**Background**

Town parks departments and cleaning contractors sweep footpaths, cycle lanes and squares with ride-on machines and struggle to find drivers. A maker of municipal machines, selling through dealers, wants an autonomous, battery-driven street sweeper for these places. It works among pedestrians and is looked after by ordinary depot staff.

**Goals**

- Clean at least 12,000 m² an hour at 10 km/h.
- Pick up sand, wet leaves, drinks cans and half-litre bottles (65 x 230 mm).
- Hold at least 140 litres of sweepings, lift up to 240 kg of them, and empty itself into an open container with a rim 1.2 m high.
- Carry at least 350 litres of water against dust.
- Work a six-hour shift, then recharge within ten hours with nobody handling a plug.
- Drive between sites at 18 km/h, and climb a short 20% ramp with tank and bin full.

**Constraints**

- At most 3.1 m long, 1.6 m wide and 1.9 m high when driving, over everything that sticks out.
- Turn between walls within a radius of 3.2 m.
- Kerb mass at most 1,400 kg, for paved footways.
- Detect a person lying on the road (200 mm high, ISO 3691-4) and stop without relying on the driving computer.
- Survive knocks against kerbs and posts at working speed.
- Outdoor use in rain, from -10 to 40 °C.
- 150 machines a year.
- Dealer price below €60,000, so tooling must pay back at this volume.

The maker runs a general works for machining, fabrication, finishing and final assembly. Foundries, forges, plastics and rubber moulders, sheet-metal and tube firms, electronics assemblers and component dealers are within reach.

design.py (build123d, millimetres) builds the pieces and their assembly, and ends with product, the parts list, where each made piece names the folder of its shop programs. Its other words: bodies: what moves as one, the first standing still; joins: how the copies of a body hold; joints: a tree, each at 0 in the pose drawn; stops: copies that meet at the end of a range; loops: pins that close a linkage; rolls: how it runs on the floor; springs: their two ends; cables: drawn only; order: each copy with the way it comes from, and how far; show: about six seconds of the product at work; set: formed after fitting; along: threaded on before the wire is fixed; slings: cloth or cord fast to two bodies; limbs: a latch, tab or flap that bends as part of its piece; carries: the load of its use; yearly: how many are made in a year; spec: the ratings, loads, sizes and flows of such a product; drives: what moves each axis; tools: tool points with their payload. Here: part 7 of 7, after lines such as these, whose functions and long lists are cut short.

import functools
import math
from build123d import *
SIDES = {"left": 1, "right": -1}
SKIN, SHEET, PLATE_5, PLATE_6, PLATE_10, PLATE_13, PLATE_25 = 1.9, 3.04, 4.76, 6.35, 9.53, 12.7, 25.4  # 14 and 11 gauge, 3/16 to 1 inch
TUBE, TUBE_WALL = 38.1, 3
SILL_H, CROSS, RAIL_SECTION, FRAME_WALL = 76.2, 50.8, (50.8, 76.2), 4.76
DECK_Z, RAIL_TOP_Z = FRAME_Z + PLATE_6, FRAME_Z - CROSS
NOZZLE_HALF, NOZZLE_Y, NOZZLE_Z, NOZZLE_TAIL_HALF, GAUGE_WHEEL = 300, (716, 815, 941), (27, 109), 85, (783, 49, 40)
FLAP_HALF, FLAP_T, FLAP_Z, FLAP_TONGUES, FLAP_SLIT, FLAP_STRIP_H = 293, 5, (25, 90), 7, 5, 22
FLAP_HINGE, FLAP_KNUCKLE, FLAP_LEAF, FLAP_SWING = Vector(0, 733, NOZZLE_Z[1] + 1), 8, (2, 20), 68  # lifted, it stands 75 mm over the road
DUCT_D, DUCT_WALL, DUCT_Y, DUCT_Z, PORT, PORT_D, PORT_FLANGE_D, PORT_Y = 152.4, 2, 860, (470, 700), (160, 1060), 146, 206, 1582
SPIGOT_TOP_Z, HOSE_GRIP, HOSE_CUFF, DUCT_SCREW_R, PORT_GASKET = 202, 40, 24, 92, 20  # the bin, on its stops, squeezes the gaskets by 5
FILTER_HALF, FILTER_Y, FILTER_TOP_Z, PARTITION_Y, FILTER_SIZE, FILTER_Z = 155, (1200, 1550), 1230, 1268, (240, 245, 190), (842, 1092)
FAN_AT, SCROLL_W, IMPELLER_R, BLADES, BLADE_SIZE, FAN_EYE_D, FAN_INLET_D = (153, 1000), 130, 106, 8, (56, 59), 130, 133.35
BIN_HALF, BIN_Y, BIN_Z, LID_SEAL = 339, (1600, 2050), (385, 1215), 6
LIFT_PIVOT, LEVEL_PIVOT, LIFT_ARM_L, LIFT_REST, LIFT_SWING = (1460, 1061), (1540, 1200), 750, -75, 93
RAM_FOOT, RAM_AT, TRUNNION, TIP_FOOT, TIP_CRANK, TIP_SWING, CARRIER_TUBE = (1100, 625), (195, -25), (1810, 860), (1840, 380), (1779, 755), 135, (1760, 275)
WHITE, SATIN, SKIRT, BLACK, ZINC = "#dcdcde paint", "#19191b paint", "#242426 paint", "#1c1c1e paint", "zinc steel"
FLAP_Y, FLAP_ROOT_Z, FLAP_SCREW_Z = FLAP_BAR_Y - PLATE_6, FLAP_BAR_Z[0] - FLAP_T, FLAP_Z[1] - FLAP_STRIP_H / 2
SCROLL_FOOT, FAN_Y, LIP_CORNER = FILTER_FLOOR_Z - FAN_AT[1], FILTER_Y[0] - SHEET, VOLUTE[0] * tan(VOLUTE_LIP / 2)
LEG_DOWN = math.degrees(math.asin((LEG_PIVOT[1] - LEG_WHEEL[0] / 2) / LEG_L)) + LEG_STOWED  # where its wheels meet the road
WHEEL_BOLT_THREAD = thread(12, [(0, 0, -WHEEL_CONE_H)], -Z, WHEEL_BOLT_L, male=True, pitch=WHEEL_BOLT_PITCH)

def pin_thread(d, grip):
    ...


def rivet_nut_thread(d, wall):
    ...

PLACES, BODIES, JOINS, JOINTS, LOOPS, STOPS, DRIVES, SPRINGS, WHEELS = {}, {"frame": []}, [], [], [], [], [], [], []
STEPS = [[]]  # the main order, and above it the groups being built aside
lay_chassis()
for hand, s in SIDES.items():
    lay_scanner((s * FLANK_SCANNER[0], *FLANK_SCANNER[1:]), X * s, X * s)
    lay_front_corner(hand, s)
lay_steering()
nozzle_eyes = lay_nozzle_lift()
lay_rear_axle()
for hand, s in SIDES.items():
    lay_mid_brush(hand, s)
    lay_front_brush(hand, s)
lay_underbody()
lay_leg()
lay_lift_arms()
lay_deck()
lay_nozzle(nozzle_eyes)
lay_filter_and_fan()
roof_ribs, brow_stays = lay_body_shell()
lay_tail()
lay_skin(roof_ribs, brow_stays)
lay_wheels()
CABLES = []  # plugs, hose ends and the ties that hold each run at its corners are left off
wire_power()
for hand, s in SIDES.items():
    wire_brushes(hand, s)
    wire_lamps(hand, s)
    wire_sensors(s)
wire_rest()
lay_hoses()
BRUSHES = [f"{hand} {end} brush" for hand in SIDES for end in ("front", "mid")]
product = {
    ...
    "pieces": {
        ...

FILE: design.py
        "Pin 12x10": {"bought": "ISO 7379 shoulder screw 12 x 10, M10, hardened and ground", "finish": "blackened steel", "grams": 33, "threads": pin_thread(12, 10)},
        "Pin 12x20": {"bought": "ISO 7379 shoulder screw 12 x 20, M10, hardened and ground", "finish": "blackened steel", "grams": 42, "threads": pin_thread(12, 20)},
        "Pin 12x30": {"bought": "ISO 7379 shoulder screw 12 x 30, M10, hardened and ground", "finish": "blackened steel", "grams": 51, "threads": pin_thread(12, 30)},
        "Pin 12x35": {"bought": "ISO 7379 shoulder screw 12 x 35, M10, hardened and ground", "finish": "blackened steel", "grams": 55, "threads": pin_thread(12, 35)},
        "Pin 12x50": {"bought": "ISO 7379 shoulder screw 12 x 50, M10, hardened and ground", "finish": "blackened steel", "grams": 69, "threads": pin_thread(12, 50)},
        "Pin 12x55": {"bought": "ISO 7379 shoulder screw 12 x 55, M10, hardened and ground", "finish": "blackened steel", "grams": 73, "threads": pin_thread(12, 55)},
        "Pin 12x70": {"bought": "ISO 7379 shoulder screw 12 x 70, M10, hardened and ground", "finish": "blackened steel", "grams": 87, "threads": pin_thread(12, 70)},
        "Pin 16x120": {"bought": "ISO 7379 shoulder screw 16 x 120, M12, hardened and ground", "finish": "blackened steel", "grams": 237, "threads": pin_thread(16, 120)},
        "Pin 16x130": {"bought": "shoulder screw 16 x 130, M12, hardened and ground", "finish": "blackened steel", "grams": 253, "threads": pin_thread(16, 130)},
        "Pin 16x170": {"bought": "shoulder screw 16 x 170, M12, hardened and ground", "finish": "blackened steel", "grams": 316, "threads": pin_thread(16, 170)},
        "Pin 16x50": {"bought": "ISO 7379 shoulder screw 16 x 50, M12, hardened and ground", "finish": "blackened steel", "grams": 126, "threads": pin_thread(16, 50)},
        "Pin 25x40": {"bought": "ISO 7379 shoulder screw 25 x 40, M20, hardened and ground", "finish": "blackened steel", "grams": 323, "threads": pin_thread(25, 40)},
        "Pin 25x50": {"bought": "ISO 7379 shoulder screw 25 x 50, M20, hardened and ground", "finish": "blackened steel", "grams": 361, "threads": pin_thread(25, 50)},
        "Pin 8x10": {"bought": "ISO 7379 shoulder screw 8 x 10, M6, hardened and ground", "finish": "blackened steel", "grams": 11, "threads": pin_thread(8, 10)},
        "Pin 8x25": {"bought": "ISO 7379 shoulder screw 8 x 25, M6, hardened and ground", "finish": "blackened steel", "grams": 17, "threads": pin_thread(8, 25)},
        "Rivet nut M10x5": {"bought": "knurled steel blind rivet nut M10 with flush head, for a 5 mm wall", "finish": ZINC, "grams": 11, "set": True, "threads": rivet_nut_thread(10, FRAME_WALL)},
        "Rivet nut M6x2": {"bought": "knurled steel blind rivet nut M6 with flush head, for a 2 mm wall", "finish": ZINC, "grams": 4, "set": True, "threads": rivet_nut_thread(6, SKIN)},
        "Rivet nut M6x3": {"bought": "knurled steel blind rivet nut M6 with flush head, for a 3 mm wall", "finish": ZINC, "grams": 4, "set": True, "threads": rivet_nut_thread(6, TUBE_WALL)},
        "Rivet nut M6x5": {"bought": "knurled steel blind rivet nut M6 with flush head, for a 5 mm wall", "finish": ZINC, "grams": 4, "set": True, "threads": rivet_nut_thread(6, FRAME_WALL)},
        "Rivet nut M8x5": {"bought": "knurled steel blind rivet nut M8 with flush head, for a 5 mm wall", "finish": ZINC, "grams": 6, "set": True, "threads": rivet_nut_thread(8, FRAME_WALL)},
        "Thin nut M12": {"bought": "ISO4035 M12"},
        "Wheel bolt": {"bought": "wheel bolt M12 x 1.5 x 28, 10.9, with 60 degree cone seat", "finish": ZINC, "grams": 62, "threads": WHEEL_BOLT_THREAD},
    },
    "bodies": BODIES,
    "joins": JOINS,
    "joints": JOINTS,
    "stops": STOPS,
    "loops": LOOPS,
    "drives": DRIVES,
    "springs": SPRINGS,
    # Rails
    #   48 V, 250 A: battery (charged by the receiver, which in frost feeds its heater first) -> isolator, worked from outside -> distribution unit, which holds the main fuse, two contactors and the branch fuses
    #   24 V, 40 A: converter -> auxiliary battery -> fuse box, both by 2 x 6 mm2 -> computer, safety relay, controller board, brake actuator, linear actuators
    #   12 V, 2 A: computer -> cameras; 5 V, 1 A: on the controller board
    # CAN bus
    #   computer -> hub in the fuse box -> safety relay, controller board, brake actuator and linear actuators
    #   fuse box -> trunk along the right rail -> hub in the distribution unit -> traction controller, steering, fan, hydraulic unit, four brush motors and the battery's manager
    # Motors, each with its driver and cable
    #   traction 5 kW: traction controller, fed by 2 x 35 mm2; 3 x 25 mm2 to the motor, one lead for encoder and parking brake
    #   fan 2 kW, hydraulic unit 0.8 kW with its valves, steering 400 W, four brushes 100 W: own CAN drivers, one 48 V + CAN cable each
    #   eight linear actuators 4 A and the brake actuator 10 A: own CAN drivers, one 24 V + CAN cable each from the fuse box
    #   four jet valves: from their brush motor's valve output; two door latches, four hatch latches and the beacon: switched outputs of the fuse box
    #   without power, a key-locked knob at each side of the tail opens a large hatch by a Bowden cable, and with it the way to the auxiliary battery and the distribution unit
    #   pump, shaker, headlamps with front markers, turn lamps, tail lamps with rear markers: switched outputs of the controller board
    # Sensors
    #   lidar, five cameras, two antennas, tank level: to the computer, which is on the CAN bus at the fuse box
    #   end switches of the two lift cylinders, the tip cylinder and the leg cylinder, one lead each, and the pressure sensor: to the hydraulic unit's driver
    # Stop circuit
    #   four stop buttons, two contact edges and five safety scanners -> safety relay -> both contactors and the fuse box's actuator relay drop: every drive stops, the parking brake closes, and the service brake keeps its supply
    #   all scan 150 mm over the road: the front one ahead of the guard and the front brushes, the flank pair each side from those brushes to the tail, the rear pair the road behind and, while the bin moves, the ground round the lift
    "cables": CABLES,
    "slings": [["Suction hose-1", "frame", "nozzle"]],  # a wire-stiffened hose that shortens like a bellows
    "limbs": [{"name": "litter flap", "of": "Litter flap-1", "box": [[-NOZZLE_HALF, -FLAP_T - 1, 0], [NOZZLE_HALF, 1, FLAP_ROOT_Z]], "at": [0, FLAP_Y - FLAP_T / 2, FLAP_ROOT_Z], "axis": [1, 0, 0], "range": [0, 85]}],
    "rolls": {"along": [0, -1, 0], "wheels": WHEELS},
    # The lift is released only with the leg on the road and the rear scanners' field free; the pressure sensor weighs the load, and stops the lift above 240 kg
    "tools": [{"on": "Bin front-1", "at": [0, sum(BIN_Y) / 2, 750], "payload_kg": 240}],
    "order": STEPS[0],
    "show": [
        {"move": {"nozzle lift": -2.5, **{f"{name} lift": -1 if "mid" in name else -16 for name in BRUSHES}}, "seconds": 0.8},
        {"move": {"roll": 900, "fan": 3600, **{name: 720 if name.startswith("right") else -720 for name in BRUSHES}}, "seconds": 2, "steady": True},
        {"move": {"flap lift": FLAP_SWING}, "seconds": 0.4},
        {"move": {"steering": 40, "flap lift": 0, **{f"{hand} front brush {name}": angle for hand in SIDES for name, angle in (("swing", -25), ("breakaway", 0), ("knee", 0))}}, "seconds": 1},
        {"move": {"steering": 0, "nozzle lift": 20, **{f"{name} lift": 18 if "mid" in name else 0 for name in BRUSHES}}, "seconds": 0.8},
        {"move": {"support leg": round(LEG_DOWN, 1)}, "seconds": 0.5},
        {"move": {"bin lift": LIFT_SWING}, "seconds": 1.3},
        {"move": {"bin tip": TIP_SWING, "lid": TIP_SWING - 90}, "seconds": 1.3},
    ],
    "carries": [{"on": ["Deck-1"], "newtons": 3900}, {"on": ["Bin back-1"], "newtons": 2400}],
    "spec": {
        "size": [2770, 1435, 1660], "grams": 1220000, "volts": 48,
        "flows": [{"of": "air", "in": [0, DUCT_Y, SPIGOT_TOP_Z], "out": [-PORT[0], BIN_Y[0] + 80, PORT[1]], "bore": 130},
                  # the fan's narrowest passages are the eight between its blades
                  {"of": "air", "in": [FAN_AT[0], FILTER_Y[0] + 20, FAN_AT[1]], "out": [FAN_AT[0] + 130, FAN_Y - SCROLL_W / 2, DECK_Z], "bore": 40}],
    },
}
